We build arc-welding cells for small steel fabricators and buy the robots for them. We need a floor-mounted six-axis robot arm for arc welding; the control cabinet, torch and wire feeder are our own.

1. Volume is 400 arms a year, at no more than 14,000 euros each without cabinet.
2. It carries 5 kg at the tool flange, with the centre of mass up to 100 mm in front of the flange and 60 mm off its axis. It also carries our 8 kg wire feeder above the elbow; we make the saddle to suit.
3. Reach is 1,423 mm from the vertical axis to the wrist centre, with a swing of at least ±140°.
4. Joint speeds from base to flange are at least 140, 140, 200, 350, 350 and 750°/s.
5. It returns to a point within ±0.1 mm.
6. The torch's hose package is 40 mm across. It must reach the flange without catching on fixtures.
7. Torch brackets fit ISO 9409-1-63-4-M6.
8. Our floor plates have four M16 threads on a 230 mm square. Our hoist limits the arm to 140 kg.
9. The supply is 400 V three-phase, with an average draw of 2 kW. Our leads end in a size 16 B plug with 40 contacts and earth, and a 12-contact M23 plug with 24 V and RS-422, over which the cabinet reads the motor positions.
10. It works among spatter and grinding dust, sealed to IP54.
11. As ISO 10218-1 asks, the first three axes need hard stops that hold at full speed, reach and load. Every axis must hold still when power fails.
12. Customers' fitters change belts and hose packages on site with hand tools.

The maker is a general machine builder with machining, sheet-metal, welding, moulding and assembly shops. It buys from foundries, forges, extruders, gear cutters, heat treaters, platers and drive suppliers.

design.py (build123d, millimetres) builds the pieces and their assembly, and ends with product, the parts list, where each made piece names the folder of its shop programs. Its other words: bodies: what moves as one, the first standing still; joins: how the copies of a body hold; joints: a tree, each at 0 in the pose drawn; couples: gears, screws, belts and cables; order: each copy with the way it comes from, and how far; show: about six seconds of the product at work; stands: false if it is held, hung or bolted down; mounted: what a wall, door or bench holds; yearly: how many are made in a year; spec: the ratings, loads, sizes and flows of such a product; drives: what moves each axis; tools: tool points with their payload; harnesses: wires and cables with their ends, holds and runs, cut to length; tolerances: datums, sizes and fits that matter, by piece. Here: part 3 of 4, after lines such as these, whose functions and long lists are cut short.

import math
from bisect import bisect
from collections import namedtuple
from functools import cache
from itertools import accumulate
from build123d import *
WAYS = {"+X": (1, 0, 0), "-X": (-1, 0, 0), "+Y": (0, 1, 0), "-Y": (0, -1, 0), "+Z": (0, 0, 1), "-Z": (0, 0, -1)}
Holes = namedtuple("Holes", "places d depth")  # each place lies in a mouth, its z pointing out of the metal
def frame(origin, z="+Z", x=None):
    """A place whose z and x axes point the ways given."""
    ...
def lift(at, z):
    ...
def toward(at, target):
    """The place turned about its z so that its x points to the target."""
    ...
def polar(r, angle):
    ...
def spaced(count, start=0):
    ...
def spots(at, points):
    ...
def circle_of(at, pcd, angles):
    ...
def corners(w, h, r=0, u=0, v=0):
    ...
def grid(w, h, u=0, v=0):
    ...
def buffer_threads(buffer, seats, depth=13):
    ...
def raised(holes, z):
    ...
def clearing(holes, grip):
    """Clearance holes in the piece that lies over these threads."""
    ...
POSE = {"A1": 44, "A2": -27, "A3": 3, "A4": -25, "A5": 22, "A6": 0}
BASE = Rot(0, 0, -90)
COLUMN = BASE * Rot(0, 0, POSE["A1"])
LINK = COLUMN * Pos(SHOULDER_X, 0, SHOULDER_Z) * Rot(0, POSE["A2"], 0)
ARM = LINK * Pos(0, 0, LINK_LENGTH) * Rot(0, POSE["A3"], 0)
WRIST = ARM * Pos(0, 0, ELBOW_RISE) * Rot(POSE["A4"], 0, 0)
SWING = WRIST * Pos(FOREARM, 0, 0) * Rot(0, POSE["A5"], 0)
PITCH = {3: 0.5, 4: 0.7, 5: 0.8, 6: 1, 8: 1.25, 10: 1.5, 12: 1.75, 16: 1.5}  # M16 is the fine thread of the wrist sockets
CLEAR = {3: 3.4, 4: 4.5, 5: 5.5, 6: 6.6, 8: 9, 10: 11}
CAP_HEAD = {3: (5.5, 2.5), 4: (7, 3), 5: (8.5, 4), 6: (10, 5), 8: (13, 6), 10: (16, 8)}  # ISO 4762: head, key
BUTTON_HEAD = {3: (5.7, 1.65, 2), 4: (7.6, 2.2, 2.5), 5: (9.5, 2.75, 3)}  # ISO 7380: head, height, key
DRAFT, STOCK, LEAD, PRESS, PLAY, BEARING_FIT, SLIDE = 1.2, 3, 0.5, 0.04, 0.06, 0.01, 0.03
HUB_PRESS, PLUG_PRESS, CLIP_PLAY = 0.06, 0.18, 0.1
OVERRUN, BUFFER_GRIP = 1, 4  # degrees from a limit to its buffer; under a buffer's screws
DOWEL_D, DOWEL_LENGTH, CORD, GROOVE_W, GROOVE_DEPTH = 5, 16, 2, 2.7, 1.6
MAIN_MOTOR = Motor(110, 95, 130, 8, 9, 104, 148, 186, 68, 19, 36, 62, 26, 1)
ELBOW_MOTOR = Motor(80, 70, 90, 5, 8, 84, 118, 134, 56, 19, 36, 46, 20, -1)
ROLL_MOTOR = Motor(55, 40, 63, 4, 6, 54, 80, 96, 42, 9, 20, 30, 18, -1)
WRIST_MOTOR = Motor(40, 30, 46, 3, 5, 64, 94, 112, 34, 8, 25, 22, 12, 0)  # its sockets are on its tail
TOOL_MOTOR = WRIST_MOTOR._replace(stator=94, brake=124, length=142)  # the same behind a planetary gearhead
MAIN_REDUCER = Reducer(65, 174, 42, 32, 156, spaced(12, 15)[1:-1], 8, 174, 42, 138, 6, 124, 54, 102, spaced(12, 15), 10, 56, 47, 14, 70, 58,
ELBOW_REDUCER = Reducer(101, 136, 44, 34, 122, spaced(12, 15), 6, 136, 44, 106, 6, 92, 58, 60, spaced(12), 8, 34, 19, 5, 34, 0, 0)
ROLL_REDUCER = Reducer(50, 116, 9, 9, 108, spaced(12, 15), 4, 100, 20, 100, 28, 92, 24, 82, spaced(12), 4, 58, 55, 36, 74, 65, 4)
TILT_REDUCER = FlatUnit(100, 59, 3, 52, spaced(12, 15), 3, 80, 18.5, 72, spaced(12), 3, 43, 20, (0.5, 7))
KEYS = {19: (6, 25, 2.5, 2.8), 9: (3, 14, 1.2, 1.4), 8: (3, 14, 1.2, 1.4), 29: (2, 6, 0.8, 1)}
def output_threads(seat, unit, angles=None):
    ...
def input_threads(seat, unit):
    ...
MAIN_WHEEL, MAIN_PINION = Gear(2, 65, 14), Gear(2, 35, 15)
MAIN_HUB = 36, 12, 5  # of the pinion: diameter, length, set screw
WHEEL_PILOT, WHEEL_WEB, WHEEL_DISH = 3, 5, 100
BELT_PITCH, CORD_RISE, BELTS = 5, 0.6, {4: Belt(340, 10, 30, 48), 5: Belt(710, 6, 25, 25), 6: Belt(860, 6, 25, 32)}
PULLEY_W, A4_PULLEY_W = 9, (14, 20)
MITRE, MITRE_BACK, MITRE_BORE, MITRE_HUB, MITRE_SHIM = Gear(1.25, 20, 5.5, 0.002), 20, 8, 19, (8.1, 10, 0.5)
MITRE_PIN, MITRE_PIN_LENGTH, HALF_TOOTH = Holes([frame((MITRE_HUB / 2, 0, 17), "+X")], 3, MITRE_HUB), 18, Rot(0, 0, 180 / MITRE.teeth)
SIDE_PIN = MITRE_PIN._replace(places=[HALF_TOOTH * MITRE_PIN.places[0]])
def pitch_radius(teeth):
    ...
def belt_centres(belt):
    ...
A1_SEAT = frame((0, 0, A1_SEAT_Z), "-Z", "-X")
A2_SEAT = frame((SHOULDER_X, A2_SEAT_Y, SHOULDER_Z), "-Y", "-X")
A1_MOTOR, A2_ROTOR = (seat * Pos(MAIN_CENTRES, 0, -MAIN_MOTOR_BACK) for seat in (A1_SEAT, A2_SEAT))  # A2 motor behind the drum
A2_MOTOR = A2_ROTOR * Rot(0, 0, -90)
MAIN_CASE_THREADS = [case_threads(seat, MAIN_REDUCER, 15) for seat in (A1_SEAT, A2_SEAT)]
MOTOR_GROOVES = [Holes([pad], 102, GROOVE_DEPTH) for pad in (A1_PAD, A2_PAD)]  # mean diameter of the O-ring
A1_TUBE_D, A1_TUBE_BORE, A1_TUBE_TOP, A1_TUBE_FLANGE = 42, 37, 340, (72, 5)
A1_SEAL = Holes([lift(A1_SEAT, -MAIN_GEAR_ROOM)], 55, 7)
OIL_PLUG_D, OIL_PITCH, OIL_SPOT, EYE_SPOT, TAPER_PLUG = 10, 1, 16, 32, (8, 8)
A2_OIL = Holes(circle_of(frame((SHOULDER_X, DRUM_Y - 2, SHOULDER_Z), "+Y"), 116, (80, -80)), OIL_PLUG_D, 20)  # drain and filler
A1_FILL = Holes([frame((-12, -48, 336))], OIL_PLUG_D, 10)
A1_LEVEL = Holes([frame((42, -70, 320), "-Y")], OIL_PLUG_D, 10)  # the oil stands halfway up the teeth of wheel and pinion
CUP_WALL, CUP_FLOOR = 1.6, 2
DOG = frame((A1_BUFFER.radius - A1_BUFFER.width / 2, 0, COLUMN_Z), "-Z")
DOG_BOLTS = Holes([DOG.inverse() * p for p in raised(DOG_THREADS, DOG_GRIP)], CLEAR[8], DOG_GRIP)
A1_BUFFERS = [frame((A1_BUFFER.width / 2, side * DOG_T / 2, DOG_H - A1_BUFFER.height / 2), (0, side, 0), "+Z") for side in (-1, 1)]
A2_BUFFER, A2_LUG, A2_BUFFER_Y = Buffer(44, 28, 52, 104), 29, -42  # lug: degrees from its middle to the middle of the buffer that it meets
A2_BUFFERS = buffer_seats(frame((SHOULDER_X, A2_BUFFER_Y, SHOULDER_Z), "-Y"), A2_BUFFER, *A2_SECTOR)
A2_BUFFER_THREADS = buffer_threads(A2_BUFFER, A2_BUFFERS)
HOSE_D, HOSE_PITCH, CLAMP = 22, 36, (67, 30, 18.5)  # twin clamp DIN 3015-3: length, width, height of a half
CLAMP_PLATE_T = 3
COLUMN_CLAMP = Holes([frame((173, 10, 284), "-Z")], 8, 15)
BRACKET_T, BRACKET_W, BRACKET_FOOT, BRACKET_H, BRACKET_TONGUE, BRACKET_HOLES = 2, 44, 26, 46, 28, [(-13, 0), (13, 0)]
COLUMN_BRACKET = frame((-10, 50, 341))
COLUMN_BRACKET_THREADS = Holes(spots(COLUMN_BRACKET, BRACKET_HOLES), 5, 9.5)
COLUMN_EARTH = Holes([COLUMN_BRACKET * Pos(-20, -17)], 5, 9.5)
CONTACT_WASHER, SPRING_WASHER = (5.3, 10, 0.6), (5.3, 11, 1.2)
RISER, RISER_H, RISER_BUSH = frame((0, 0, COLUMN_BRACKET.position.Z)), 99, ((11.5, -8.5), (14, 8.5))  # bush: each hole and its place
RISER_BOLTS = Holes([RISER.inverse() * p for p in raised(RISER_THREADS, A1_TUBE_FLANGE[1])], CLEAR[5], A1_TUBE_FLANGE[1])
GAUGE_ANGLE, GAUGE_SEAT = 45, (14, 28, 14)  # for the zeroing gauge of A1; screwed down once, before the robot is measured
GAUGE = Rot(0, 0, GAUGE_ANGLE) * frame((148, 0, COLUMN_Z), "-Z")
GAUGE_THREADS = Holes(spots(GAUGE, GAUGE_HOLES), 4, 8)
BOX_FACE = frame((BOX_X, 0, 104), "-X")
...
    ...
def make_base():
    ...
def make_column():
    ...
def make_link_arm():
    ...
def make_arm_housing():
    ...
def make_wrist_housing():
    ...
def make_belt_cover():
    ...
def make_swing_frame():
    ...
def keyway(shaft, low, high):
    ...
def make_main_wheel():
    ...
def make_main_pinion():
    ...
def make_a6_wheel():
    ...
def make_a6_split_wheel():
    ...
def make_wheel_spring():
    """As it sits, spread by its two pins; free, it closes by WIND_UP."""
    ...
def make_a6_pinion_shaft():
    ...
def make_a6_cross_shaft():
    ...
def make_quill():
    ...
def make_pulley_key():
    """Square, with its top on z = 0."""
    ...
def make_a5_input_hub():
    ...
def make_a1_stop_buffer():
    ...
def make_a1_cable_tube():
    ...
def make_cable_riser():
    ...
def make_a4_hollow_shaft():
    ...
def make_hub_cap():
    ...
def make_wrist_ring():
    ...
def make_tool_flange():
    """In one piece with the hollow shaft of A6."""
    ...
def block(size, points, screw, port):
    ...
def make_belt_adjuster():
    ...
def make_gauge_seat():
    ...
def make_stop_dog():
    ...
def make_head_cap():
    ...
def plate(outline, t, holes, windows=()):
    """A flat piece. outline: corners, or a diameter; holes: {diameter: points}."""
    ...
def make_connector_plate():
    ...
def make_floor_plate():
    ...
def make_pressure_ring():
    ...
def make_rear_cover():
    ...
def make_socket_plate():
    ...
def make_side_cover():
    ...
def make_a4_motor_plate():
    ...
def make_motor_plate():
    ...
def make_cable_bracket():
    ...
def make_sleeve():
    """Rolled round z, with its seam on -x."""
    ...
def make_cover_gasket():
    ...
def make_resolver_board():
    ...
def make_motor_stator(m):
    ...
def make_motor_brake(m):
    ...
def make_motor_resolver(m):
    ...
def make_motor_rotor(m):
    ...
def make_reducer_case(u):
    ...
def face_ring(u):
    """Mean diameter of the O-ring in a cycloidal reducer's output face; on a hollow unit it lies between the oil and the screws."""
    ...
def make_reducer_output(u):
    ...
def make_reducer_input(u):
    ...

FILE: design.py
def make_circular_spline(u):
    """With the inner ring of the crossed roller bearing."""
    with BuildPart() as spline:
        rod(u.spigot - PLAY, 0, u.out_z - 1.5)
        chamfer(spline.edges().filter_by(GeomType.CIRCLE), 0.3)
        Hole(u.cup / 2 + 1)
        drill(SPLINE_THREADS)
    return spline.part


def make_flexspline(u):
    """With the outer ring of the crossed roller bearing."""
    inner, outer, brim = u.cup / 2 + 0.8, u.spigot / 2 + 0.05, u.out_z - 1.4
    with BuildPart() as spline:
        turn([(u.cup / 2, u.cam[0]), (inner, u.cam[0]), (inner, brim), (outer, brim), (outer, u.step), (u.out_d / 2, u.step), (u.out_d / 2, u.out_z), (u.cup / 2, u.out_z)])
        drill(output_threads(Pos(), u))
    return spline.part


def make_wave_generator(u):
    with BuildPart() as cam:
        rod(u.cup - 0.1, *u.cam)
        Hole(u.bore / 2)
    return cam.part


# ================================================================ other bought parts
def pulley_blank(teeth, width, bore_d, flanged):
    """An AT5 pulley with a gap on +x."""
    r = pitch_radius(teeth) - CORD_RISE
    gap = [(r, -1.8), (r - 1.1, -1.3), (r - 1.1, 1.3), (r, 1.8)]
    pad([polar(q, a + math.degrees(s / q)) for a in spaced(teeth) for q, s in gap], Pos(0, 0, -width / 2), width)
    for z in (-width / 2, width / 2 - 1) * flanged:
        rod(2 * r + 4, z, z + 1)
    rod(bore_d, -width / 2, width / 2, Mode.SUBTRACT)


def pulley_thread(teeth):
    return Holes([frame((pitch_radius(teeth), 0, 0), "+X")], 3, pitch_radius(teeth) - 3)


def make_motor_pulley(teeth, width, motor, flanged):
    """Keyed, with a set screw over the key."""
    with BuildPart() as pulley:
        pulley_blank(teeth, width, motor.shaft, flanged)
        keyway(motor.shaft, -width / 2, width / 2)
        drill(pulley_thread(teeth))
    return pulley.part


def make_a4_input_pulley():
    width = A4_PULLEY_W[1]
    with BuildPart() as pulley:
        pulley_blank(BELTS[4].driven, width, ROLL_REDUCER.shaft, False)
        drill(Holes(circle_of(Pos(0, 0, width / 2), ROLL_REDUCER.in_pcd, spaced(6)), CLEAR[ROLL_REDUCER.in_screw], width))
    return pulley.part


def make_a5_input_pulley():
    with BuildPart() as pulley:
        pulley_blank(BELTS[5].driven, PULLEY_W, PULLEY_SEAT, True)
        keyway(PULLEY_SEAT, -PULLEY_W / 2, PULLEY_W / 2)
    return pulley.part


def make_a6_input_pulley():
    r = pitch_radius(BELTS[6].driven)
    with BuildPart() as pulley:
        pulley_blank(BELTS[6].driven, PULLEY_W, MITRE_BORE, True)
        drill(Holes([frame((r, 0, 0), "+X")], PULLEY_PIN.d, 2 * r))
    return pulley.part


def make_belt(size):
    """The belt's back with its cords, round pulleys at x = 0 and at the centre distance."""
    with BuildPart() as belt:
        for offset, mode in ((0.9, Mode.ADD), (-CORD_RISE, Mode.SUBTRACT)):
            c, r1, r2 = belt_centres(size), pitch_radius(size.driver) + offset, pitch_radius(size.driven) + offset
            lean = math.asin((r1 - r2) / c)
            p, q = (r1 * math.sin(lean), r1 * math.cos(lean)), (c + r2 * math.sin(lean), r2 * math.cos(lean))
            with BuildSketch():
                with BuildLine():
                    Line(p, q)
                    ThreePointArc(q, (c + r2, 0), (q[0], -q[1]))
                    Line((q[0], -q[1]), (p[0], -p[1]))
                    ThreePointArc((p[0], -p[1]), (-r1, 0), p)
                make_face()
            extrude(amount=size.width / 2, both=True, mode=mode)
    return belt.part


def make_mitre_gear():
    """Ground mitre gear with the apex of its cone at the origin and its back on z = MITRE_BACK."""
    cone, flank = MITRE.module * MITRE.teeth / math.sqrt(2), tooth_flank(MITRE, math.sqrt(2))
    toe = 1 - MITRE.width / cone
    heel = lambda r: (r / math.sqrt(2), (2 * cone - r) / math.sqrt(2))
    side = [polar(r, h) for r, h in ((flank[0][0] - 0.3, flank[0][1]), *flank[1:])]

    def tooth(size):
        up, down = ([Vector(heel(u)[0], hand * v, heel(u)[1]) * size for u, v in side[::hand]] for hand in (1, -1))
        return Face(Wire(tooth_edges(up, down, up[0])))

    r, z = heel(flank[0][0])
    with BuildPart() as gear:
        turn([(MITRE_BORE / 2, z * toe - 0.3), (r * toe - 0.26, z * toe - 0.3), (r + 0.26, z + 0.3), (MITRE_HUB / 2, z + 1.2), (MITRE_HUB / 2, MITRE_BACK),
              (MITRE_BORE / 2, MITRE_BACK)], Rot(0, 0, 180 / MITRE.teeth))
        for a in spaced(MITRE.teeth):
            loft([Rot(0, 0, a) * tooth(size) for size in (1, toe)], ruled=True)
        drill(MITRE_PIN)
    return gear.part


def make_circlip(inside, outside, width):
    with BuildPart() as clip:
        add(make_ring(inside, outside, width))
        pad(corners(outside / 2, inside / 8, 0, outside / 2), Pos(), width, Mode.SUBTRACT)
    return clip.part


def make_ring(inside, outside, width):
    """A bearing ring or a washer."""
    with BuildPart() as ring:
        rod(outside, 0, width)
        Hole(inside / 2)
    return ring.part


def make_wave_washer():
    """Three waves, pressed to their fitted height."""
    inside, outside, t = WAVE_WASHER
    wave = (WAVE_GAP - t) / 2
    rims = [Edge.make_spline([Vector(*polar(d / 2, a), wave + polar(wave, 3 * a)[0]) for a in spaced(36)], periodic=True) for d in (inside, outside)]
    with BuildPart() as washer:
        extrude(Face.make_surface_from_curves(*rims), amount=t, dir=(0, 0, 1))
    return washer.part


def make_inner_ring(size):
    bore_d, inner, _, width = BEARINGS[size]
    return make_ring(bore_d, inner, width)


def make_outer_ring(size):
    _, inner, outside, width = BEARINGS[size]
    return make_ring(inner + 0.2, outside, width)


def make_buffer(size):
    """Its screws' heads lie below a third of its length."""
    holes = buffer_threads(size, [Pos()])
    with BuildPart() as buffer:
        pad(corners(size.height, size.width, 2), Pos(), size.length)
        chamfer(buffer.faces().sort_by(Axis.Z)[-1].edges(), 1)
        drill(clearing(holes, BUFFER_GRIP), Holes(raised(holes, size.length), 10, size.length - BUFFER_GRIP))
    return buffer.part


def make_v_ring(seat, height, width):
    """Stretched on its seat; its lip runs on z = 0."""
    r = seat / 2 - 0.6
    with BuildPart() as ring:
        turn([(r, 3.5), (r + height - 0.5, -0.1), (r + height, 0.5), (r + 2.3, 3.5), (r + height, 3.5), (r + height, width), (r, width)])
    return ring.part


def make_shaft_seal(shaft, seat):
    a, b, w = shaft / 2, seat.d / 2, seat.depth
    with BuildPart() as seal:
        turn([(a + 0.4, 0), (b, 0), (b, w), (b - 0.9, w), (b - 0.9, 1), (a + 1.3, 1), (a + 1.1, w - 0.5), (a + 0.5, w - 0.5), (a - 0.1, w - 1.3)])
    return seal.part


def make_sealing_cap():
    """Closes the hollow A2 reducer, which carries no cables."""
    r = MAIN_REDUCER.bore / 2 + 0.15
    with BuildPart() as cap:
        turn([(0, 2), (r, 2), (r, -5), (r - 2, -5), (r - 2, 0), (0, 0)])
    return cap.part


def make_o_ring(mean):
    with BuildPart() as ring:
        Torus(mean / 2, CORD / 2)
    return ring.part


def shank(d, length):
    return [(0, -length), (0.38 * d, -length), (d / 2, 0.12 * d - length), (d / 2, 0)]


def make_screw(standard, d, length):
    with BuildPart() as screw:
        if standard == "ISO4762":
            (head, key), top = CAP_HEAD[d], d
            turn([*shank(d, length), (head / 2, 0), (head / 2, 0.9 * d), (0.45 * head, d), (0, d)])
        elif standard == "ISO7380":
            head, top, key = BUTTON_HEAD[d]
            turn([*shank(d, length), (head / 2, 0), (head / 2, 0.2 * top), (0.33 * head, top, top), (0, top)])
        else:
            top, key = 0, d / 2
            turn([*shank(d, length), (0, 0)])
        hexagon(key, top - 0.5 * d, top, Mode.SUBTRACT)
    return screw.part


def make_oil_plug(d):
    """DIN 908, with its sealing ring."""
    with BuildPart() as plug:
        turn([*shank(d, 8), (d / 2 + 2, 0), (d / 2 + 2, 3, 0.5), (0, 3)])
        hexagon(d / 2, -2, 3, Mode.SUBTRACT)
    return plug.part


def make_drain_fitting():
    with BuildPart() as fitting:
        turn([*shank(A1_DRAIN.d, 5), (6.4, 0), (6.4, FITTING_H, 1), (0, FITTING_H)])
        hexagon(13, 0, 6)
        Hole(2.5)
    return fitting.part


def make_dowel(diamond=False, d=DOWEL_D, length=DOWEL_LENGTH):
    """The diamond pin's free half is relieved toward the round pin, on +x and -x."""
    with BuildPart() as pin:
        rod(d, 0, length)
        chamfer(pin.edges().filter_by(GeomType.CIRCLE), LEAD)
        if diamond:
            rod(DOWEL_D + PRESS / 2, 1, DOWEL_LENGTH / 2)
        for side in (1, -1) * diamond:
            pad([(0.5 * side, -3), (1.8 * side, 0), (0.5 * side, 3), (3 * side, 3), (3 * side, -3)], Pos(0, 0, DOWEL_LENGTH / 2), DOWEL_LENGTH, Mode.SUBTRACT)
    return pin.part


def make_spring_pin(d=MITRE_PIN.d, length=MITRE_PIN_LENGTH):
    with BuildPart() as pin:
        Cylinder(d / 2 + PRESS, length)
        Hole(0.3 * d)
        Box(d, 0.2, length, align=(Align.MIN, Align.CENTER, Align.CENTER), mode=Mode.SUBTRACT)
    return pin.part


def make_earth_nut():
    with BuildPart() as nut:
        hexagon(10, 0, 5.2)
        Hole(3)
    return nut.part


def make_core_plug():
    with BuildPart() as cup:
        r = (CORE_HOLES.d + PLUG_PRESS) / 2
        turn([(0, -6), (r, -6, 1.5), (r, 0), (r - 1, 0), (r - 1, -5, 0.5), (0, -5)])
    return cup.part


def make_standoff(d, flats, length, stud):
    with BuildPart() as post:
        hexagon(flats, 0, length)
        rod(d, -stud, 0)
        rod(d, length - 7, length, Mode.SUBTRACT)
    return post.part


def make_clamp_half():
    """z = 0 is the plane between the two halves."""
    with BuildPart() as half:
        pad(corners(*CLAMP[:2], 3), Pos(), CLAMP[2])
        chamfer(half.faces().sort_by(Axis.Z)[-1].edges(), 1)
        drill(Holes([frame((u, -CLAMP[1] / 2, 0), "-Y") for u in (-HOSE_PITCH / 2, HOSE_PITCH / 2)], HOSE_D, CLAMP[1]))
        Hole(4.2)
    return half.part


def make_clamp_plate():
    return plate(corners(CLAMP[0] - 2, CLAMP[1], 3), CLAMP_PLATE_T, {CLEAR[8]: [(0, 0)]})


def make_cable_bush(seat, length, *holes):
    """Split, so that it closes round cables that have their plugs on; sealing mastic fills the gaps in each bundle."""
    r = seat / 2 + 0.15
    with BuildPart() as bush:
        turn([(0, -length), (r - 0.6, -length), (r, 1 - length), (r, 0), (r + 1.4, 0), (r + 1.4, 2), (0, 2)])
        drill(*[Holes([Pos(u, 0, 2)], d, length + 2) for d, u in holes])
    return bush.part


def make_wrist_socket():
    """Moulded on its cable, which leaves toward +z; the plug comes from below."""
    with BuildPart() as socket:
        turn([(0, -SOCKET_ENDS[0]), (6, -SOCKET_ENDS[0]), (6, -6), (SOCKET_THREADS.d / 2, -6), (SOCKET_THREADS.d / 2, 4), (6, 4), (5, SOCKET_ENDS[1]), (0, SOCKET_ENDS[1])])
        hexagon(19, 0, 4)
    return socket.part


def earth_ways():
    return spots(Pos(0, 0, EARTH_BAR_SIZE[2]), [((k - (EARTH_WAYS - 1) / 2) * EARTH_PITCH, 0) for k in range(EARTH_WAYS)])


def make_earth_bar():
    """Its clamping screws face the connector plate"""
    return block(EARTH_BAR_SIZE, EARTH_BAR_HOLES, EARTH_BAR_THREADS.d, Holes(earth_ways(), 4, 8))


def make_power_socket():
    with BuildPart() as socket:
        pad(corners(POWER_SCREWS[0] + 10, 43, 4), Pos(), 4)
        pad(corners(POWER_SCREWS[0] - 10, 43, 5), Pos(), 28)
        pad(corners(84, 34, 2), Pos(), -14)
        pad(corners(86, 36, 3), Pos(0, 0, 28), -12, Mode.SUBTRACT)
        drill(Holes(spots(Pos(0, 0, 16), [(7 * i - 31.5, 7 * j - 10.5) for i in range(10) for j in range(4)]), 2.5, 8))
        drill(Holes(spots(Pos(0, 0, 4), grid(*POWER_SCREWS)), CLEAR[4], 4))
    return socket.part


def make_data_socket():
    with BuildPart() as socket:
        pad(corners(26, 26, 3), Pos(), 3)
        rod(21, 0, 20)
        rod(DATA_CUTOUT - 0.4, -10, 0)
        rod(17, 8, 20, Mode.SUBTRACT)
        drill(Holes(spots(Pos(0, 0, 3), grid(*DATA_SCREWS)), CLEAR[3], 3))
    return socket.part


# ================================================================ assembly
def on(link, holes, grip=0):
    return [link * p for p in raised(holes, grip)]


def set_screw(at, motor, z, length):
    """On the key of a motor's shaft."""
    return at * frame((motor.shaft / 2 + KEYS[motor.shaft][2] + length, 0, z), "+X")


FLIP = Rot(180, 0, 0)
# Where each reducer, rotor and motor stands
UNIT = {1: COLUMN * A1_SEAT, 2: COLUMN * A2_SEAT, 3: ARM * A3_SEAT, 4: ARM * A4_SEAT, 5: WRIST * A5_SEAT}
OUTPUT = {1: BASE * A1_SEAT, 2: LINK * A2_OUTPUT, 3: LINK * A3_OUTPUT, 4: WRIST * lift(WRIST_AXIS, A4_SEAT_X), 5: SWING * A5_OUTPUT}
MOTOR = {1: COLUMN * A1_MOTOR, 2: COLUMN * A2_MOTOR, 3: ARM * A3_MOTOR, 4: ARM * A4_MOTOR, 5: WRIST * A5_MOTOR, 6: WRIST * A6_MOTOR}
ROTOR = {**MOTOR, 2: COLUMN * A2_ROTOR}
MOTORS = {1: MAIN_MOTOR, 2: MAIN_MOTOR, 3: ELBOW_MOTOR, 4: ROLL_MOTOR, 5: WRIST_MOTOR, 6: TOOL_MOTOR}
REDUCERS = {1: MAIN_REDUCER, 2: MAIN_REDUCER, 3: ELBOW_REDUCER, 4: ROLL_REDUCER, 5: TILT_REDUCER}
WHEEL = {n: lift(UNIT[n], WHEEL_PILOT - MAIN_REDUCER.end) * FLIP for n in (1, 2)}
PINION = {n: lift(ROTOR[n], MAIN_MOTOR.reach - MAIN_PINION.width) for n in (1, 2)}
HEAD, CROSS, SIDE = SWING * A6_AXIS, SWING * CROSS_AXIS, SWING * SIDE_AXIS
FLANGE = HEAD * Rot(0, 0, POSE["A6"])
SPLIT = FLANGE * Rot(0, 0, PIN_SPAN)
DRIVER = {4: lift(MOTOR[4], A4_BELT_X - BARREL_BACK), **{n: lift(MOTOR[n], SEAM_Y + PLATE_FLOORS[n] - y) for n, y in BELT_Y.items()}}
DRIVEN = {4: lift(UNIT[4], -ROLL_REDUCER.end - A4_PULLEY_W[1] / 2), **{n: lift(CROSS, z) for n, z in BELT_Z.items()}}
MITRE_BEARINGS = [lift(CROSS, CROSS_BEARING_Z), lift(SIDE, SIDE_BEARINGS[0])]
PANEL = BASE * BOX_FACE
PANEL_FACE = lift(PANEL, PLATE_T)
PCB = PANEL * Pos(*BOARD_AT, -STANDOFF) * FLIP
EARTH = PANEL * Pos(*EARTH_AT) * FLIP
CLAMPS = [*on(COLUMN, COLUMN_CLAMP, CLAMP[2]), *on(LINK, LINK_CLAMPS, CLAMP[2]), *on(ARM, ARM_CLAMP, CLAMP[2])]
DOWELS = on(WRIST, WRIST_DOWELS, -DOWEL_LENGTH / 2)
BRACKETS = [BASE * FLOOR * BASE_BRACKET, COLUMN * COLUMN_BRACKET]
BUSHES = on(ARM, DUCT) + on(WRIST * RING, RING_DUCT)
FITTINGS = [*on(BASE, A1_DRAIN), on(BASE, DRAIN_PORT, -DRAIN_PORT.depth)[0] * FLIP]
SOCKETS = [[on(ARM * REAR_FACE, SOCKET_THREADS)[k] for k in pair] for pair in ((1, 2), (0, 3))]  # power and resolver, each of A5 and A6
POST = on(ARM, TIE_POST, SLEEVE_R - BARREL_R + SLEEVE_T)[0]
BONDS = on(COLUMN, COLUMN_EARTH) + on(LINK, LINK_EARTH) + on(ARM, ARM_EARTH)
CAP, BUTTON, GRUB = "ISO4762", "ISO7380", "ISO4026"
# All screws and set screws go in with medium thread lock, but for those that carry earth and the board screws.
SCREWS = {
    "A1 case screw": (CAP, 8, 45, on(COLUMN, MAIN_CASE_THREADS[0], MAIN_REDUCER.grip)),
    "A2 case screw": (CAP, 8, 45, on(COLUMN, MAIN_CASE_THREADS[1], MAIN_REDUCER.grip)),
    "A3 case screw": (CAP, 6, 45, on(ARM, A3_CASE_THREADS, ELBOW_REDUCER.grip)),

    "A4 case screw": (CAP, 4, 16, on(ARM, A4_CASE_THREADS, ROLL_REDUCER.grip)),
    "A5 case screw": (BUTTON, 3, 10, on(WRIST, A5_CASE_BOLTS)),
    "Head cap screw": (CAP, 3, 12, on(HEAD, HEAD_BOLTS)),
    "A1 output screw": (CAP, 10, 40, on(BASE, A1_BOLTS)),
    "A2 output screw": (CAP, 10, 30, on(LINK, A2_BOLTS)),
    "A3 output screw": (CAP, 8, 25, on(LINK, A3_BOLTS, PRESSURE_RING[2])),
    "A4 output screw": (CAP, 4, 16, on(WRIST * WRIST_AXIS, A4_BOLTS)),
    "A4 shaft screw": (CAP, 4, 16, on(WRIST * RING, SHAFT_BOLTS)),
    "A5 output screw": (CAP, 3, 14, on(SWING, A5_BOLTS)),
    **{f"A{n} wheel screw": (CAP, MAIN_REDUCER.in_screw, 12, raised(input_threads(UNIT[n], MAIN_REDUCER), WHEEL_WEB)) for n in (1, 2)},
    "A4 pulley screw": (BUTTON, ROLL_REDUCER.in_screw, 25, raised(input_threads(UNIT[4], ROLL_REDUCER), A4_PULLEY_W[1])),
    **{f"A{n} motor screw": (CAP, m.screw, length, circle_of(lift(MOTOR[n], -m.flange) * FLIP, m.pcd, spaced(4, 45)))
       for (n, m), length in zip(MOTORS.items(), (20, 20, 16, 10, 8, 8))},
    "Tube screw": (CAP, 5, 12, on(BASE, A1_TUBE_THREADS, A1_TUBE_FLANGE[1])),
    "Bracket screw": (BUTTON, 5, 10, on(BASE * FLOOR, BASE_BRACKET_THREADS, BRACKET_T) + on(COLUMN, COLUMN_BRACKET_THREADS, BRACKET_T)),
    "Plate screw": (BUTTON, 5, 12, on(BASE, PLATE_THREADS, PLATE_T)),
    "Power socket screw": (BUTTON, 4, 8, spots(lift(PANEL_FACE, 4), POWER_POINTS)),
    "Data socket screw": (CAP, 3, 8, spots(lift(PANEL_FACE, 3), DATA_POINTS)),
    "Earth stud": (CAP, 6, 16, spots(PANEL_FACE, [EARTH_AT])),
    "Board screw": (CAP, 3, 8, spots(lift(PCB, BOARD_T), grid(*BOARD_SCREWS))),
    "Gauge seat screw": (CAP, 4, 20, on(COLUMN, GAUGE_THREADS, GAUGE_SEAT[2])),
    "Clamp screw": (CAP, 8, 50, [lift(p, CLAMP[2] + CLAMP_PLATE_T) for p in CLAMPS]),
    "Floor screw": (BUTTON, 5, 10, on(BASE, FLOOR_THREADS, FLOOR_T)),
    "Riser screw": (CAP, 5, 12, on(COLUMN * RISER, RISER_BOLTS)),
    "Dog screw": (CAP, 8, 25, on(COLUMN * DOG, DOG_BOLTS)),
    "A1 buffer screw": (BUTTON, 5, 10, [COLUMN * DOG * lift(seat, CUP_FLOOR) for seat in A1_BUFFERS]),
    "Buffer screw": (BUTTON, 5, 16, on(COLUMN, A2_BUFFER_THREADS, BUFFER_GRIP) + on(ARM, A3_BUFFER_THREADS, BUFFER_GRIP)),
    "Earth bar screw": (CAP, 4, 16, on(BASE, EARTH_BAR_THREADS, EARTH_BAR_SIZE[2])),
    "Earth screw": (BUTTON, 5, 10, [lift(p, CONTACT_WASHER[2] + SPRING_WASHER[2]) for p in BONDS]),
    "A4 locking screw": (BUTTON, 5, 12, on(ARM, A4_SLOT_THREADS, A4_PLATE_T)),
    "Socket plate screw": (BUTTON, 5, 12, on(ARM, SOCKET_PLATE_THREADS, REAR_COVER_T)),
    "Hub cap screw": (GRUB, CAP_THREAD.d, 6, [LINK * lift(seat.places[0], CAP_T) for seat in CAP_SEATS]),
    "Sleeve screw": (BUTTON, 4, 8, on(ARM, SLEEVE_THREADS, SLEEVE_R - BARREL_R + SLEEVE_T)),
    "Blanking screw": (GRUB, 8, 10, on(ARM, FEEDER_THREADS, -LEAD)),
    "Zero hole screw": (GRUB, RING_PLUG.d, 6, on(WRIST * RING, RING_PLUG)),
    "Rear cover screw": (BUTTON, 4, 10, on(ARM, REAR_THREADS, REAR_COVER_T)),
    "Ring screw": (CAP, 6, 25, on(WRIST, WRIST_THREADS, RING_GRIP)),
    "Locking screw": (BUTTON, 4, 10, on(WRIST, SLOT_THREADS, MOTOR_PLATE_T)),
    "Adjuster screw": (CAP, 3, 18, on(WRIST, ADJUSTER_THREADS, ADJUSTER[2])),
    "Belt cover screw": (CAP, 4, 14, on(WRIST, COVER_THREADS, GASKET_T + COVER_GRIP)),
    "Side cover screw": (BUTTON, 4, 8, on(WRIST, SIDE_THREADS, SIDE_COVER_T)),
    "Main set screw": (GRUB, 5, 6, [set_screw(PINION[n], MAIN_MOTOR, -MAIN_HUB[1] / 2, 6) for n in (1, 2)]),
    "Pulley set screw": (GRUB, 3, 8, [set_screw(at, MOTORS[n], 0, 8) for n, at in DRIVER.items()]),
    "Tension screw": (GRUB, 4, 16, [MOTOR[n] * frame((TAB_U + 16, ADJUSTER_AT[1], ADJUSTER_THREAD.places[0].position.Z), "+X") for n in (5, 6)]),
}


def screws(name):
    *size, places = SCREWS[name]
    screw = make_screw(*size)
    return [p * screw for p in places]


def each(piece, places):
    return [p * piece for p in places]


def spigot_ring(u):
    """Mean diameter of the O-ring on a cycloidal reducer's spigot."""
    return u.spigot - GROOVE_DEPTH


if __name__ == "__main__":
    assembly = Compound(children=[
        BASE * make_base(),  # Base-1
        COLUMN * make_column(),  # Rotating column-1
        LINK * make_link_arm(),  # Link arm-1
        ARM * make_arm_housing(),  # Arm housing-1
        WRIST * make_wrist_housing(),  # Wrist housing-1
        SWING * make_swing_frame(),  # Swing frame-1
        FLANGE * make_tool_flange(),  # Tool flange-1
        HEAD * make_head_cap(),  # Head cap-1
        WRIST * lift(SEAM, GASKET_T) * make_belt_cover(),  # Belt cover-1
        WRIST * SEAM * make_cover_gasket(),  # Cover gasket-1
        *each(make_ring(*COVER_SHIM), on(WRIST, COVER_THREADS)),  # Cover shim
        WRIST * SIDE_FACE * make_side_cover(),  # Side cover-1
        WRIST * RING * make_wrist_ring(),  # Wrist ring-1
        ARM * SLEEVE * make_sleeve(),  # Sleeve-1
        ARM * REAR_FACE * make_rear_cover(),  # Rear cover-1
        ARM * REAR_FACE * make_socket_plate(),  # Socket plate-1
        WRIST * WRIST_AXIS * make_a4_hollow_shaft(),  # A4 hollow shaft-1
        MOTOR[4] * make_a4_motor_plate(),  # A4 motor plate-1
        BASE * FLOOR * make_floor_plate(),  # Floor plate-1
        COLUMN * RISER * make_cable_riser(),  # Cable riser-1
        COLUMN * DOG * make_stop_dog(),  # Stop dog-1
        lift(OUTPUT[3], ELBOW_REDUCER.out_z + A3_GRIP) * make_pressure_ring(),  # Pressure ring-1
        BASE * A1_TUBE_SEAT * FLIP * make_a1_cable_tube(),  # A1 cable tube-1
        *each(make_hub_cap(), [LINK * seat.places[0] for seat in CAP_SEATS]),  # Hub cap
        *each(make_cable_bracket(), BRACKETS),  # Cable bracket
        COLUMN * GAUGE * make_gauge_seat(),  # Gauge seat-1
        PANEL * make_connector_plate(),  # Connector plate-1
        PCB * make_resolver_board(),  # Resolver board-1
        *each(make_main_wheel(), [WHEEL[1], WHEEL[2]]),  # Main wheel
        *each(make_main_pinion(), [PINION[1], PINION[2]]),  # Main pinion
        FLANGE * make_a6_wheel(),  # A6 wheel-1
        SPLIT * make_a6_split_wheel(),  # A6 split wheel-1
        lift(FLANGE, SPRING_X) * Rot(0, 0, SPRING_START) * make_wheel_spring(),  # Wheel spring-1
        CROSS * make_a5_input_hub(),  # A5 input hub-1
        SIDE * make_a6_pinion_shaft(),  # A6 pinion shaft-1
        CROSS * make_a6_cross_shaft(),  # A6 cross shaft-1
        CROSS * make_quill(),  # Quill-1
        *each(make_motor_plate(), [MOTOR[5], MOTOR[6]]),  # Motor plate
        *each(make_belt_adjuster(), [MOTOR[n] * Pos(*ADJUSTER_AT) for n in (5, 6)]),  # Belt adjuster
        MOTOR[1] * make_motor_stator(MOTORS[1]),  # A1 motor stator-1
        MOTOR[1] * make_motor_brake(MOTORS[1]),  # A1 motor brake-1
        MOTOR[1] * make_motor_resolver(MOTORS[1]),  # A1 motor resolver-1
        ROTOR[1] * make_motor_rotor(MOTORS[1]),  # A1 motor rotor-1
        UNIT[1] * make_reducer_case(REDUCERS[1]),  # A1 reducer case-1
        UNIT[1] * make_reducer_input(REDUCERS[1]),  # A1 reducer input-1
        OUTPUT[1] * make_reducer_output(REDUCERS[1]),  # A1 reducer output-1
        MOTOR[2] * make_motor_stator(MOTORS[2]),  # A2 motor stator-1
        MOTOR[2] * make_motor_brake(MOTORS[2]),  # A2 motor brake-1
        MOTOR[2] * make_motor_resolver(MOTORS[2]),  # A2 motor resolver-1
        ROTOR[2] * make_motor_rotor(MOTORS[2]),  # A2 motor rotor-1
        UNIT[2] * make_reducer_case(REDUCERS[2]),  # A2 reducer case-1
        UNIT[2] * make_reducer_input(REDUCERS[2]),  # A2 reducer input-1
        OUTPUT[2] * make_reducer_output(REDUCERS[2]),  # A2 reducer output-1
        MOTOR[3] * make_motor_stator(MOTORS[3]),  # A3 motor stator-1
        MOTOR[3] * make_motor_brake(MOTORS[3]),  # A3 motor brake-1
        MOTOR[3] * make_motor_resolver(MOTORS[3]),  # A3 motor resolver-1
        ROTOR[3] * make_motor_rotor(MOTORS[3]),  # A3 motor rotor-1
        UNIT[3] * make_reducer_case(REDUCERS[3]),  # A3 reducer case-1
        UNIT[3] * make_reducer_input(REDUCERS[3]),  # A3 reducer input-1
        OUTPUT[3] * make_reducer_output(REDUCERS[3]),  # A3 reducer output-1
        MOTOR[4] * make_motor_stator(MOTORS[4]),  # A4 motor stator-1
        MOTOR[4] * make_motor_brake(MOTORS[4]),  # A4 motor brake-1
        MOTOR[4] * make_motor_resolver(MOTORS[4]),  # A4 motor resolver-1
        ROTOR[4] * make_motor_rotor(MOTORS[4]),  # A4 motor rotor-1
        UNIT[4] * make_reducer_case(REDUCERS[4]),  # A4 reducer case-1
        UNIT[4] * make_reducer_input(REDUCERS[4]),  # A4 reducer input-1
        OUTPUT[4] * make_reducer_output(REDUCERS[4]),  # A4 reducer output-1
        MOTOR[5] * make_motor_stator(MOTORS[5]),  # A5 motor stator-1
        MOTOR[5] * make_motor_brake(MOTORS[5]),  # A5 motor brake-1
        MOTOR[5] * make_motor_resolver(MOTORS[5]),  # A5 motor resolver-1
        ROTOR[5] * make_motor_rotor(MOTORS[5]),  # A5 motor rotor-1
        UNIT[5] * make_circular_spline(REDUCERS[5]),  # A5 reducer case-1
        UNIT[5] * make_wave_generator(REDUCERS[5]),  # A5 reducer input-1
        OUTPUT[5] * make_flexspline(REDUCERS[5]),  # A5 reducer output-1
        MOTOR[6] * make_motor_stator(MOTORS[6]),  # A6 motor stator-1
        MOTOR[6] * make_motor_brake(MOTORS[6]),  # A6 motor brake-1
        MOTOR[6] * make_motor_resolver(MOTORS[6]),  # A6 motor resolver-1
        ROTOR[6] * make_motor_rotor(MOTORS[6]),  # A6 motor rotor-1
        DRIVER[4] * make_motor_pulley(BELTS[4].driver, A4_PULLEY_W[0], ROLL_MOTOR, True),  # A4 motor pulley-1
        *each(make_motor_pulley(BELTS[5].driver, PULLEY_W, WRIST_MOTOR, False), [DRIVER[5], DRIVER[6]]),  # Wrist motor pulley
        DRIVEN[4] * make_a4_input_pulley(),  # A4 input pulley-1
        DRIVEN[5] * make_a5_input_pulley(),  # A5 input pulley-1
        DRIVEN[6] * make_a6_input_pulley(),  # A6 input pulley-1
        toward(DRIVER[4], DRIVEN[4]) * make_belt(BELTS[4]),  # A4 belt-1
        toward(DRIVER[5], DRIVEN[5]) * make_belt(BELTS[5]),  # A5 belt-1
        toward(DRIVER[6], DRIVEN[6]) * make_belt(BELTS[6]),  # A6 belt-1
        *each(make_mitre_gear(), [CROSS, SIDE * HALF_TOOTH]),  # Mitre gear
        *each(make_ring(*MITRE_SHIM), [lift(CROSS, MITRE_BACK), lift(SIDE, SIDE_SHIM)]),  # Mitre shim
        lift(MITRE_BEARINGS[1], -WAVE_GAP) * make_wave_washer(),  # Wave washer-1
        CROSS * HUB_KEY * make_pulley_key(),  # Pulley key-1
        *each(make_spring_pin(*WHEEL_PIN), [lift(p, PIN_RISE - WHEEL_PIN[1] / 2) for p in on(FLANGE, WHEEL_PIN_HOLE) + on(SPLIT, SPLIT_PIN_HOLE)]),  # Wheel pin
        *each(make_spring_pin(), on(CROSS, MITRE_PIN, -MITRE_HUB / 2) + on(SIDE, SIDE_PIN, -MITRE_HUB / 2) + on(CROSS, PULLEY_PIN, -JOURNAL)),  # Spring pin
        *each(make_inner_ring("698"), MITRE_BEARINGS),  # Mitre bearing inner ring
        *each(make_outer_ring("698"), MITRE_BEARINGS),  # Mitre bearing outer ring
        lift(SIDE, SIDE_BEARINGS[1]) * make_inner_ring("688"),  # Pinion bearing inner ring-1
        lift(SIDE, SIDE_BEARINGS[1]) * make_outer_ring("688"),  # Pinion bearing outer ring-1
        *each(make_inner_ring("6802"), [lift(CROSS, z) for z in HUB_BEARINGS]),  # Hub bearing inner ring
        *each(make_outer_ring("6802"), [lift(CROSS, z) for z in HUB_BEARINGS]),  # Hub bearing outer ring
        lift(FLANGE, A6_BEARING_X) * make_inner_ring("A6"),  # A6 bearing inner ring-1
        lift(HEAD, A6_BEARING_X) * make_outer_ring("A6"),  # A6 bearing outer ring-1
        lift(CROSS, QUILL_END - NEEDLE_BEARING[2]) * make_ring(*NEEDLE_BEARING),  # Needle bearing-1
        lift(CROSS, QUILL_CLIP_Z) * make_circlip(*QUILL_CLIP),  # Quill circlip-1
        lift(CROSS, QUILL_CLIP_Z) * make_circlip(*HUB_CLIP),  # Hub circlip-1
        lift(FLANGE, WHEEL_CLIP_X) * make_circlip(*WHEEL_CLIP),  # Wheel circlip-1
        *each(make_shaft_seal(A1_TUBE_D, A1_SEAL), on(COLUMN, A1_SEAL, -A1_SEAL.depth)),  # A1 shaft seal
        ARM * lift(REAR_FACE, REAR_COVER_T) * make_v_ring(SHAFT_TAIL, 5.5, 9),  # A4 shaft seal-1
        ARM * lift(A4_AXIS, RING_X) * FLIP * make_v_ring(MOUTH_SPIGOT, 6.5, RING_X - MOUTH_X + MOUTH_STEP.depth),  # A4 front seal-1
        *each(make_shaft_seal(HUB_D, A5_SEAL), [p * FLIP for p in on(WRIST, A5_SEAL)]),  # A5 shaft seal
        *each(make_shaft_seal(FLANGE_TAIL, A6_SEAL), on(SWING, A6_SEAL, -A6_SEAL.depth)),  # A6 shaft seal
        *each(make_o_ring(spigot_ring(MAIN_REDUCER)), [lift(UNIT[n], -MAIN_REDUCER.depth / 2) for n in (1, 2)]),  # Main spigot O-ring
        *each(make_o_ring(face_ring(MAIN_REDUCER)), [lift(OUTPUT[n], MAIN_REDUCER.out_z - GROOVE_DEPTH / 2) for n in (1, 2)]),  # Main face O-ring
        lift(UNIT[3], -ELBOW_REDUCER.depth / 2) * make_o_ring(spigot_ring(ELBOW_REDUCER)),  # A3 spigot O-ring-1
        lift(OUTPUT[3], ELBOW_REDUCER.out_z - GROOVE_DEPTH / 2) * make_o_ring(face_ring(ELBOW_REDUCER)),  # A3 face O-ring-1
        *each(make_o_ring(MOTOR_GROOVES[0].d), [lift(MOTOR[n], GROOVE_DEPTH / 2) for n in (1, 2)]),  # Main motor O-ring
        lift(MOTOR[3], GROOVE_DEPTH / 2) * make_o_ring(A3_MOTOR_GROOVE.d),  # A3 motor O-ring-1
        BASE * lift(A1_TUBE_SEAT, -GROOVE_W / 2) * make_o_ring(A1_TUBE_D + GROOVE_DEPTH),  # Tube O-ring-1
        lift(OUTPUT[2], MAIN_REDUCER.out_z) * make_sealing_cap(),  # Sealing cap-1
        *each(make_oil_plug(OIL_PLUG_D), on(COLUMN, A1_FILL) + on(COLUMN, A1_LEVEL) + on(COLUMN, A2_OIL)),  # Oil plug
        *each(make_oil_plug(A3_OIL.d), on(ARM, A3_OIL)),  # A3 oil plug
        *each(make_screw(GRUB, *TAPER_PLUG), on(SWING, GREASE_PORTS) + on(BASE, DRAIN_PORT)),  # Taper plug
        *each(make_drain_fitting(), FITTINGS),  # Drain fitting
        *each(make_a1_stop_buffer(), [COLUMN * DOG * p for p in A1_BUFFERS]),  # A1 stop buffer
        *each(make_buffer(A2_BUFFER), [COLUMN * p for p in A2_BUFFERS]),  # A2 stop buffer
        *each(make_buffer(A3_BUFFER), [ARM * p for p in A3_BUFFERS]),  # A3 stop buffer
        DOWELS[0] * make_dowel(),  # Dowel-1
        toward(DOWELS[1], DOWELS[0]) * make_dowel(True),  # Diamond pin-1
        *each(make_dowel(False, *HEAD_DOWEL), on(SWING, HEAD_PIN, -HEAD_DOWEL[1] / 2)),  # Head dowel
        *each(make_core_plug(), on(LINK, CORE_HOLES)),  # Core plug
        *each(make_clamp_half(), [p * half for p in CLAMPS for half in (FLIP, Pos())]),  # Hose clamp
        *each(make_clamp_plate(), [lift(p, CLAMP[2]) for p in CLAMPS]),  # Clamp plate
        *each(make_cable_bush(*BUSH[:2], (BUSH[2], 0)), BUSHES),  # Cable bush
        COLUMN * lift(RISER, RISER_H) * make_cable_bush(A1_TUBE_BORE, BUSH[1], *RISER_BUSH),  # Riser bush-1
        *each(make_wrist_socket(), SOCKETS[0]),  # Wrist power socket
        *each(make_wrist_socket(), SOCKETS[1]),  # Wrist signal socket
        BASE * EARTH_BAR * make_earth_bar(),  # Earth bar-1
        *each(make_standoff(3, 5.5, STANDOFF, PLATE_T), [p * FLIP for p in spots(PANEL, BOARD_POINTS)]),  # Board standoff
        POST * make_standoff(4, 7, TIE_POST_LENGTH, 8),  # Tie post-1
        PANEL_FACE * Pos(*POWER_AT) * make_power_socket(),  # Power socket-1
        PANEL_FACE * Pos(*DATA_AT) * make_data_socket(),  # Data socket-1
        *screws("A1 case screw"),  # A1 case screw
        *screws("A2 case screw"),  # A2 case screw
        *screws("A3 case screw"),  # A3 case screw
        *screws("A4 case screw"),  # A4 case screw
        *screws("A5 case screw"),  # A5 case screw
        *screws("Head cap screw"),  # Head cap screw
        *screws("A1 output screw"),  # A1 output screw
        *screws("A2 output screw"),  # A2 output screw
        *screws("A3 output screw"),  # A3 output screw
        *screws("A4 output screw"),  # A4 output screw
        *screws("A5 output screw"),  # A5 output screw
        *screws("A4 shaft screw"),  # A4 shaft screw
        *screws("Tube screw"),  # Tube screw
        *screws("Bracket screw"),  # Bracket screw
        *screws("Plate screw"),  # Plate screw
        *screws("Power socket screw"),  # Power socket screw
        *screws("Data socket screw"),  # Data socket screw
        *screws("Earth stud"),  # Earth stud
        EARTH * make_ring(*LOCK_WASHER),  # Earth lock washer-1
        lift(EARTH, LOCK_WASHER[2]) * make_earth_nut(),  # Earth nut-1
        *screws("Board screw"),  # Board screw
        *screws("Gauge seat screw"),  # Gauge seat screw
        *screws("Clamp screw"),  # Clamp screw
        *screws("Floor screw"),  # Floor screw
        *screws("Riser screw"),  # Riser screw
        *screws("Dog screw"),  # Dog screw
        *screws("A1 buffer screw"),  # A1 buffer screw
        *screws("Buffer screw"),  # Buffer screw
        *screws("Earth bar screw"),  # Earth bar screw
        *screws("Earth screw"),  # Earth screw
        *each(make_ring(*CONTACT_WASHER), BONDS),  # Earth contact washer
        *each(make_ring(*SPRING_WASHER), [lift(p, CONTACT_WASHER[2]) for p in BONDS]),  # Earth spring washer
        *screws("A4 locking screw"),  # A4 locking screw
        *screws("Socket plate screw"),  # Socket plate screw
        *screws("Hub cap screw"),  # Hub cap screw
        *screws("Sleeve screw"),  # Sleeve screw
        *screws("Blanking screw"),  # Blanking screw
        *screws("Zero hole screw"),  # Zero hole screw
        *screws("Rear cover screw"),  # Rear cover screw
        *screws("Ring screw"),  # Ring screw
        *screws("Locking screw"),  # Locking screw
        *screws("Adjuster screw"),  # Adjuster screw
        *screws("Belt cover screw"),  # Belt cover screw
        *screws("Side cover screw"),  # Side cover screw
        *screws("Main set screw"),  # Main set screw
        *screws("Pulley set screw"),  # Pulley set screw
        *screws("Tension screw"),  # Tension screw
        *screws("A1 wheel screw"),  # A1 wheel screw
        *screws("A2 wheel screw"),  # A2 wheel screw
        *screws("A4 pulley screw"),  # A4 pulley screw

        *screws("A1 motor screw"),  # A1 motor screw
        *screws("A2 motor screw"),  # A2 motor screw
        *screws("A3 motor screw"),  # A3 motor screw
        *screws("A4 motor screw"),  # A4 motor screw
        *screws("A5 motor screw"),  # A5 motor screw
        *screws("A6 motor screw"),  # A6 motor screw
    ])


# ================================================================ product
def point(at, *offset):
    return [round(v, 3) for v in (at * Pos(*offset) if offset else at).position]


def way(at, direction="+Z"):
    return [round(v, 6) for v in ((at * Pos(*WAYS.get(direction, direction))).position - at.position).normalized()]


def threads(*sets, male=False, pitch=None):
    return [{"male": male, "d": h.d, "pitch": pitch or PITCH[h.d], "from": point(p), "to": point(p, 0, 0, -h.depth)} for h in sets for p in h.places]


def stud(d, length, pitch=None):
    return threads(Holes([Pos()], d, length), male=True, pitch=pitch)


def copies(name, *numbers):
    """Copies of a piece by number; without numbers all screws of that name, or the one copy."""
    return [f"{name}-{k}" for k in numbers or range(1, len(SCREWS[name][3]) + 1 if name in SCREWS else 2)]


def listed(*items):
    return [copy for item in items for copy in (copies(item) if isinstance(item, str) else copies(*item))]


def made(folder, material, finish, **more):
    return {"folder": folder, "material": material, "finish": finish, **more}


def bought(name, material, finish, grams, **more):
    return {"bought": name, "material": material, "finish": finish, "grams": grams, **more}


ORANGE, BLACK, MOTOR_BLACK = "#f07d12 paint", "#10161f paint", "#1f2730 paint"
CAST, BAR, SHEET, GEAR_STEEL, TOUGH_STEEL = "aluminium A356", "aluminium 6061-T6", "aluminium 5052-H32", "case-hardening steel 16MnCr5", "alloy steel 42CrMo4"
# Name, with the power at 3000 rpm and the top speed; grams of stator, brake, resolver and rotor
MOTOR_DATA = {MAIN_MOTOR: ("AC servo motor 110 frame, 400 V 1.5 kW, 4.8 N m, 3300 rpm, oil-sealed shaft, with resolver and 24 V brake 8 N m", (3700, 1250, 300, 1350)),
              ELBOW_MOTOR: ("AC servo motor 80 frame, 400 V 750 W, 2.4 N m, 4500 rpm, oil-sealed shaft, with resolver and 24 V brake 3.2 N m", (1600, 700, 150, 650)),
              ROLL_MOTOR: ("AC servo motor 55 frame, 400 V 200 W, 0.64 N m, 6000 rpm, with resolver and 24 V brake 1 N m", (650, 280, 70, 220)),
              WRIST_MOTOR: ("AC servo motor 40 frame, 400 V 100 W, 0.32 N m, 8000 rpm, with resolver and 24 V brake 0.4 N m", (370, 160, 40, 130)),
              TOOL_MOTOR: ("AC servo gearmotor 40 frame, 400 V 100 W, 0.32 N m, 8000 rpm, with low-backlash planetary gearhead 8 to 1, 3 arcmin, resolver and 24 V brake 0.4 N m", (610, 160, 40, 190))}
# Name; grams of case, input and output
REDUCER_DATA = {MAIN_REDUCER: ("cycloidal reducer, hollow, 174 mm, 65 to 1, 420 N m, bore 47, with angular-contact main bearings", (4500, 700, 4000)),
                ELBOW_REDUCER: ("cycloidal reducer, 136 mm, 101 to 1, 245 N m, with angular-contact main bearings", (2600, 380, 2300)),
                ROLL_REDUCER: ("strain wave reducer, sealed large-bore hollow unit 32, greased for life, 50 to 1, 43 N m, bore 55, with crossed roller bearing", (1150, 400, 650)),
                TILT_REDUCER: ("strain wave reducer, flat simple unit 17 without input bearings, 100 to 1, 16 N m, wave generator bore 20, with crossed roller bearing", (160, 50, 240))}


def motor_pieces(n):
    motor, grams = MOTOR_DATA[MOTORS[n]]
    return {
        f"A{n} motor stator": bought(motor, "steel", MOTOR_BLACK, grams[0]),
        f"A{n} motor brake": bought(motor, "steel", MOTOR_BLACK, grams[1]),
        f"A{n} motor resolver": bought(motor, "aluminium", MOTOR_BLACK, grams[2]),
        f"A{n} motor rotor": bought(motor, "steel", "bright steel", grams[3]),
    }


def reducer_pieces(n):
    u = REDUCERS[n]
    (unit, grams), flat = REDUCER_DATA[u], u is TILT_REDUCER
    return {
        f"A{n} reducer case": bought(unit, "alloy steel", ORANGE if n in (2, 3) else "grey steel", grams[0], threads=threads(SPLINE_THREADS) if flat else []),
        f"A{n} reducer input": bought(unit, "alloy steel", "bright steel", grams[1], threads=threads(input_threads(Pos(), u)) if not flat and u.in_pcd else []),
        f"A{n} reducer output": bought(unit, "bearing steel", "bright steel", grams[2], threads=threads(output_threads(Pos(), u))),
    }


def buffer_piece(size, grams):
    return bought(f"polyurethane block buffer {size.height} x {size.width} x {size.length}, 95 Shore A, on a steel plate with two holes for M5", "rubber", "#f07d12 plastic", grams)


def pulley_name(teeth, belt, flanges, bore_d):
    return f"timing pulley AT5, {teeth} teeth, for a {belt} mm belt, {flanges} flanges, bore {bore_d} H7"


PIECES = {
    "Base": made("base", "ductile iron", BLACK),
    "Rotating column": made("column", CAST, ORANGE),
    "Link arm": made("link_arm", CAST, ORANGE),
    "Arm housing": made("arm_housing", CAST, ORANGE),
    "Wrist housing": made("wrist_housing", CAST, ORANGE),
    "Swing frame": made("swing_frame", CAST, ORANGE),
    "Belt cover": made("belt_cover", CAST, ORANGE),
    "Tool flange": made("tool_flange", TOUGH_STEEL, "grey steel"),
    "Head cap": made("head_cap", BAR, ORANGE),
    "Cover gasket": made("cover_gasket", "foam", "black rubber"),
    "Side cover": made("side_cover", SHEET, ORANGE),
    "Rear cover": made("rear_cover", SHEET, ORANGE),
    "Wrist ring": made("wrist_ring", BAR, ORANGE),
    "Sleeve": made("sleeve", "steel DC01", BLACK),
    "A4 hollow shaft": made("a4_hollow_shaft", "steel C45", "blackened steel"),
    "Cable riser": made("cable_riser", BAR, BLACK),
    "A1 cable tube": made("a1_cable_tube", "steel C45", "blackened steel"),
    "Hub cap": made("hub_cap", BAR, ORANGE),
    "Cable bracket": made("cable_bracket", "steel DC01", "zinc steel"),
    "Gauge seat": made("gauge_seat", BAR, ORANGE),
    "Connector plate": made("connector_plate", "mild steel S235", "zinc steel"),
    "Resolver board": made("resolver_board", "FR4", "green plastic"),
    "Main wheel": made("main_wheel", GEAR_STEEL, "bright steel"),
    "Main pinion": made("main_pinion", GEAR_STEEL, "bright steel"),
    "A4 motor plate": made("a4_motor_plate", "mild steel S235", "zinc steel"),
    "A5 input hub": made("a5_input_hub", GEAR_STEEL, "bright steel"),
    "A6 wheel": made("a6_wheel", GEAR_STEEL, "bright steel"),
    "A6 pinion shaft": made("a6_pinion_shaft", GEAR_STEEL, "bright steel"),
    "A6 cross shaft": made("a6_cross_shaft", GEAR_STEEL, "bright steel"),
    "Quill": made("quill", TOUGH_STEEL, "bright steel"),
    "Motor plate": made("motor_plate", "steel DC01", "zinc steel"),
    "Belt adjuster": made("belt_adjuster", "steel C45", "zinc steel"),
    "Stop dog": made("stop_dog", TOUGH_STEEL, "blackened steel"),
    "Floor plate": made("floor_plate", "mild steel S235", "zinc steel"),
    "Socket plate": made("socket_plate", SHEET, BLACK),
    "Pressure ring": made("pressure_ring", "structural steel S355", "zinc steel"),
    "A6 split wheel": made("a6_split_wheel", GEAR_STEEL, "bright steel"),
    "Wheel spring": made("wheel_spring", "spring steel", "bright steel"),
    "A1 stop buffer": made("a1_stop_buffer", "aluminium 6063-T6", "aluminium"),
    **{name: piece for n in MOTORS for name, piece in motor_pieces(n).items()},
    **{name: piece for n in REDUCERS for name, piece in reducer_pieces(n).items()},
    "A4 motor pulley": bought(pulley_name(BELTS[4].driver, 10, "two", ROLL_MOTOR.shaft) + ", keyway 3, tapped M3", "aluminium 6061", "aluminium", 61, threads=threads(pulley_thread(BELTS[4].driver))),
    "Wrist motor pulley": bought(pulley_name(BELTS[5].driver, 6, "no", WRIST_MOTOR.shaft) + ", keyway 3, tapped M3", "aluminium 6061", "aluminium", 25, threads=threads(pulley_thread(BELTS[5].driver))),
    "A4 input pulley": bought(pulley_name(BELTS[4].driven, 16, "no", ROLL_REDUCER.shaft) + ", six holes 4.5 on 65", "aluminium 6061", "aluminium", 83),
    "A5 input pulley": bought(pulley_name(BELTS[5].driven, 6, "two", PULLEY_SEAT) + ", keyway 2", "aluminium 6061", "aluminium", 13),
    "A6 input pulley": bought(pulley_name(BELTS[6].driven, 6, "two", MITRE_BORE) + ", pin hole 3", "aluminium 6061", "aluminium", 45),
    **{f"A{n} belt": bought(f"timing belt AT5, {b.width} wide, endless, {b.length} long", "rubber", "black rubber", round(0.0034 * b.width * b.length), flexible=True) for n, b in BELTS.items()},
    "Mitre gear": bought("mitre gear, module 1.25, 20 teeth, case-hardened, ground and lapped as a pair, bore 8, pin hole 3", "steel", "blackened steel", 22),
    "Mitre shim": bought("shim ring 8 x 10 x 0.5, chosen in steps of 0.02 to set the mesh to 0.01 to 0.02 of backlash", "steel", "bright steel", 0.1),
    "Wave washer": bought("wave spring washer for a 19 mm bearing, 18.6 x 15.3 x 0.25, 25 N", "spring steel", "bright steel", 0.17, flexible=True),
    "Pulley key": bought("parallel key DIN6885 A 2 x 2 x 6, steel C45", "steel", "bright steel", 0.17),
    "Wheel pin": bought("slotted spring pin 2 x 5, ISO 8752", "spring steel", "blackened steel", 0.08),
    "Spring pin": bought("slotted spring pin 3 x 18, ISO 8752", "spring steel", "blackened steel", 0.6),
    **{f"Mitre bearing {ring} ring": bought("deep groove ball bearing 698, 8 x 19 x 6, clearance C3", "bearing steel", "bright steel", grams) for ring, grams in (("inner", 2.5), ("outer", 4.7))},
    **{f"Pinion bearing {ring} ring": {"bought": "BEARING 688"} for ring in ("inner", "outer")},
    **{f"Hub bearing {ring} ring": bought("deep groove ball bearing 6802, 15 x 24 x 5, sealed, clearance C3", "bearing steel", "bright steel", grams) for ring, grams in (("inner", 2.4), ("outer", 5))},
    **{f"A6 bearing {ring} ring": bought("slim crossed roller bearing 60 x 76 x 8, sealed on both sides", "bearing steel", "bright steel", grams) for ring, grams in (("inner", 44), ("outer", 50))},
    "Needle bearing": bought("drawn cup needle bearing HK 0810 RS, 8 x 12 x 10, sealed", "bearing steel", "bright steel", 3),
    "Quill circlip": bought("snap ring circlip for shafts SW 15, 1.2 thick", "spring steel", "blackened steel", 0.8),
    "Hub circlip": bought("snap ring circlip for bores SB 24, 1 thick", "spring steel", "blackened steel", 1),
    "Wheel circlip": bought("snap ring circlip for shafts SW 55, 1.5 thick", "spring steel", "blackened steel", 5, flexible=True),
    "A1 shaft seal": bought("rotary shaft seal 42 x 55 x 7, type A, FKM", "rubber FKM", "black rubber", 11),
    "A4 shaft seal": bought("V-ring seal V-55A, NBR", "rubber NBR", "black rubber", 8),
    "A4 front seal": bought("V-ring seal V-140L, NBR", "rubber NBR", "black rubber", 17),
    "A5 shaft seal": bought("rotary shaft seal 30 x 37 x 4, FKM", "rubber FKM", "black rubber", 3),
    "A6 shaft seal": bought("rotary shaft seal 55 x 63 x 5, FKM", "rubber FKM", "black rubber", 7),
    "Main spigot O-ring": {"bought": "ORING 134x2"},
    "Main face O-ring": {"bought": "ORING 80x2"},
    "A3 spigot O-ring": {"bought": "ORING 102x2"},
    "A3 face O-ring": {"bought": "ORING 84x2"},
    "Main motor O-ring": {"bought": "ORING 100x2"},
    "A3 motor O-ring": {"bought": "ORING 74x2"},
    "Tube O-ring": {"bought": "ORING 41x2"},
    "Sealing cap": bought("rubber-covered sealing cap VK 47 x 7", "rubber NBR", "black rubber", 16),
    "Oil plug": bought("screw plug DIN908 M10x1, steel, hexagon socket 5, with sealing ring", "steel", "zinc steel", 7, threads=stud(OIL_PLUG_D, 8, OIL_PITCH)),
    "A3 oil plug": bought("screw plug DIN908 M8x1, steel, hexagon socket 4, with sealing ring", "steel", "zinc steel", 5, threads=stud(A3_OIL.d, 8, OIL_PITCH)),
    "Taper plug": bought("taper screw plug DIN906 M8x1, steel, hexagon socket 4", "steel", ORANGE, 2.5, threads=stud(*TAPER_PLUG, OIL_PITCH)),
    "Drain fitting": bought("push-in fitting, taper thread M8x1, for 8 mm hose", "brass", "nickel", 16, threads=stud(A1_DRAIN.d, 5, OIL_PITCH)),
    # The worst overrun squeezes them by about half, with 26 and 13 kN.
    "A2 stop buffer": buffer_piece(A2_BUFFER, 83),
    "A3 stop buffer": buffer_piece(A3_BUFFER, 25),
    "Head dowel": {"bought": "ISO2338 {}x{}".format(*HEAD_DOWEL)},
    "Dowel": {"bought": f"ISO2338 {DOWEL_D}x{DOWEL_LENGTH}"},
    "Diamond pin": bought(f"diamond locating pin {DOWEL_D} x {DOWEL_LENGTH}, hardened and ground", "tool steel", "bright steel", 2),
    "Core plug": bought("core plug DIN 443, 40 mm", "steel", ORANGE, 14),
    "Hose clamp": bought("half of twin tube clamp DIN 3015-3, 2 x 22 mm", "PA6", "black plastic", 20),
    "Cable bush": bought("split cable grommet for a 20 mm hole, gripping 13 to 15 mm, NBR", "rubber NBR", "black rubber", 3),
    "Riser bush": bought("split multi-hole cable grommet for a 37 mm hole, 2 x 14 mm, NBR", "rubber NBR", "black rubber", 14),
    "Wrist power socket": bought("M12 power panel socket, M-coded, 5 contacts and PE, 630 V 8 A, IP67, thread M16x1.5, moulded on its cable", "brass", "nickel", 28, threads=stud(SOCKET_THREADS.d, 6)),
    "Wrist signal socket": bought("M12 panel socket, A-coded, 12 contacts, screened, IP67, thread M16x1.5, moulded on its cable", "brass", "nickel", 26, threads=stud(SOCKET_THREADS.d, 6)),
    "Earth bar": bought(f"earth terminal bar, {EARTH_WAYS} screw terminals, 9 x 9", "brass", "brass", 46),
    "Board standoff": bought("hexagon standoff M3 x 12, male and female", "brass", "brass", 2, threads=stud(3, PLATE_T) + threads(Holes([Pos(0, 0, STANDOFF)], 3, 7))),
    "Tie post": bought("hexagon standoff M4 x 35, male and female", "steel", "zinc steel", 11, threads=stud(4, 8)),
    "Power socket": bought("heavy-duty panel socket, size 16 B, 40 crimp contacts and leading PE, 500 V 16 A", "aluminium", "grey paint", 260),
    "Data socket": bought("M23 flange socket, 12 contacts", "brass", "nickel", 35),
    "Earth lock washer": bought("spring lock washer M6, DIN 127 B, 6.1 x 11.8 x 1.6", "spring steel", "zinc steel", 1),
    "Earth contact washer": bought("serrated lock washer M5, DIN 6798 A, 5.3 x 10 x 0.6", "spring steel", "zinc steel", 0.25),
    "Earth spring washer": bought("conical spring washer M5, DIN 6796, 5.3 x 11 x 1.2", "spring steel", "zinc steel", 0.7),
    "Earth nut": {"bought": "ISO4032 M6"},
    "Cover shim": bought("shim ring DIN 988, 4 x 8 x 1", "steel", "bright steel", 0.3),
    "Clamp plate": bought("cover plate of twin tube clamp DIN 3015-3, group 3", "steel", "blackened steel", 44),
    **{name: {"bought": f"{standard} M{d}x{length}"} for name, (standard, d, length, _) in SCREWS.items()},
}
for painted in ("A2 case screw", "A3 case screw", "A2 output screw", "A4 shaft screw", "Head cap screw", "Side cover screw", "Rear cover screw"):
    PIECES[painted]["finish"] = ORANGE
PIECES["Belt cover screw"]["finish"] = PIECES["Clamp screw"]["finish"] = "blackened steel"


def motor_case(n):
    return f"A{n} motor stator", f"A{n} motor brake", f"A{n} motor resolver"


def mounted_drive(n):
    return *motor_case(n), f"A{n} motor screw", f"A{n} reducer case", f"A{n} case screw"


def bond(k):
    return ("Earth contact washer", k), ("Earth spring washer", k), ("Earth screw", k)


BODIES = {
    "base": listed("Base"),
    "column": listed("Rotating column", *mounted_drive(1), *mounted_drive(2), "A1 shaft seal", ("Main spigot O-ring", 1, 2), ("Main motor O-ring", 1, 2), ("Oil plug", 1, 2, 3, 4),
                     "Stop dog", "Dog screw", ("A1 stop buffer", 1, 2), "A1 buffer screw", ("A2 stop buffer", 1, 2), ("Buffer screw", 1, 2, 3, 4),
                     "Cable riser", "Riser screw", "Riser bush", ("Cable bracket", 2), ("Bracket screw", 3, 4), *bond(1), "Gauge seat", "Gauge seat screw",
                     ("Hose clamp", 1, 2), ("Clamp plate", 1), ("Clamp screw", 1)),
    "link arm": listed("Link arm", "A2 reducer output", "A2 output screw", "A3 reducer output", "A3 output screw", "Pressure ring", ("Main face O-ring", 2), "A3 face O-ring", "Sealing cap",
                       ("Hub cap", 1, 2), "Hub cap screw", ("Core plug", 1, 2), *bond(2), ("Hose clamp", 3, 4, 5, 6), ("Clamp plate", 2, 3), ("Clamp screw", 2, 3)),
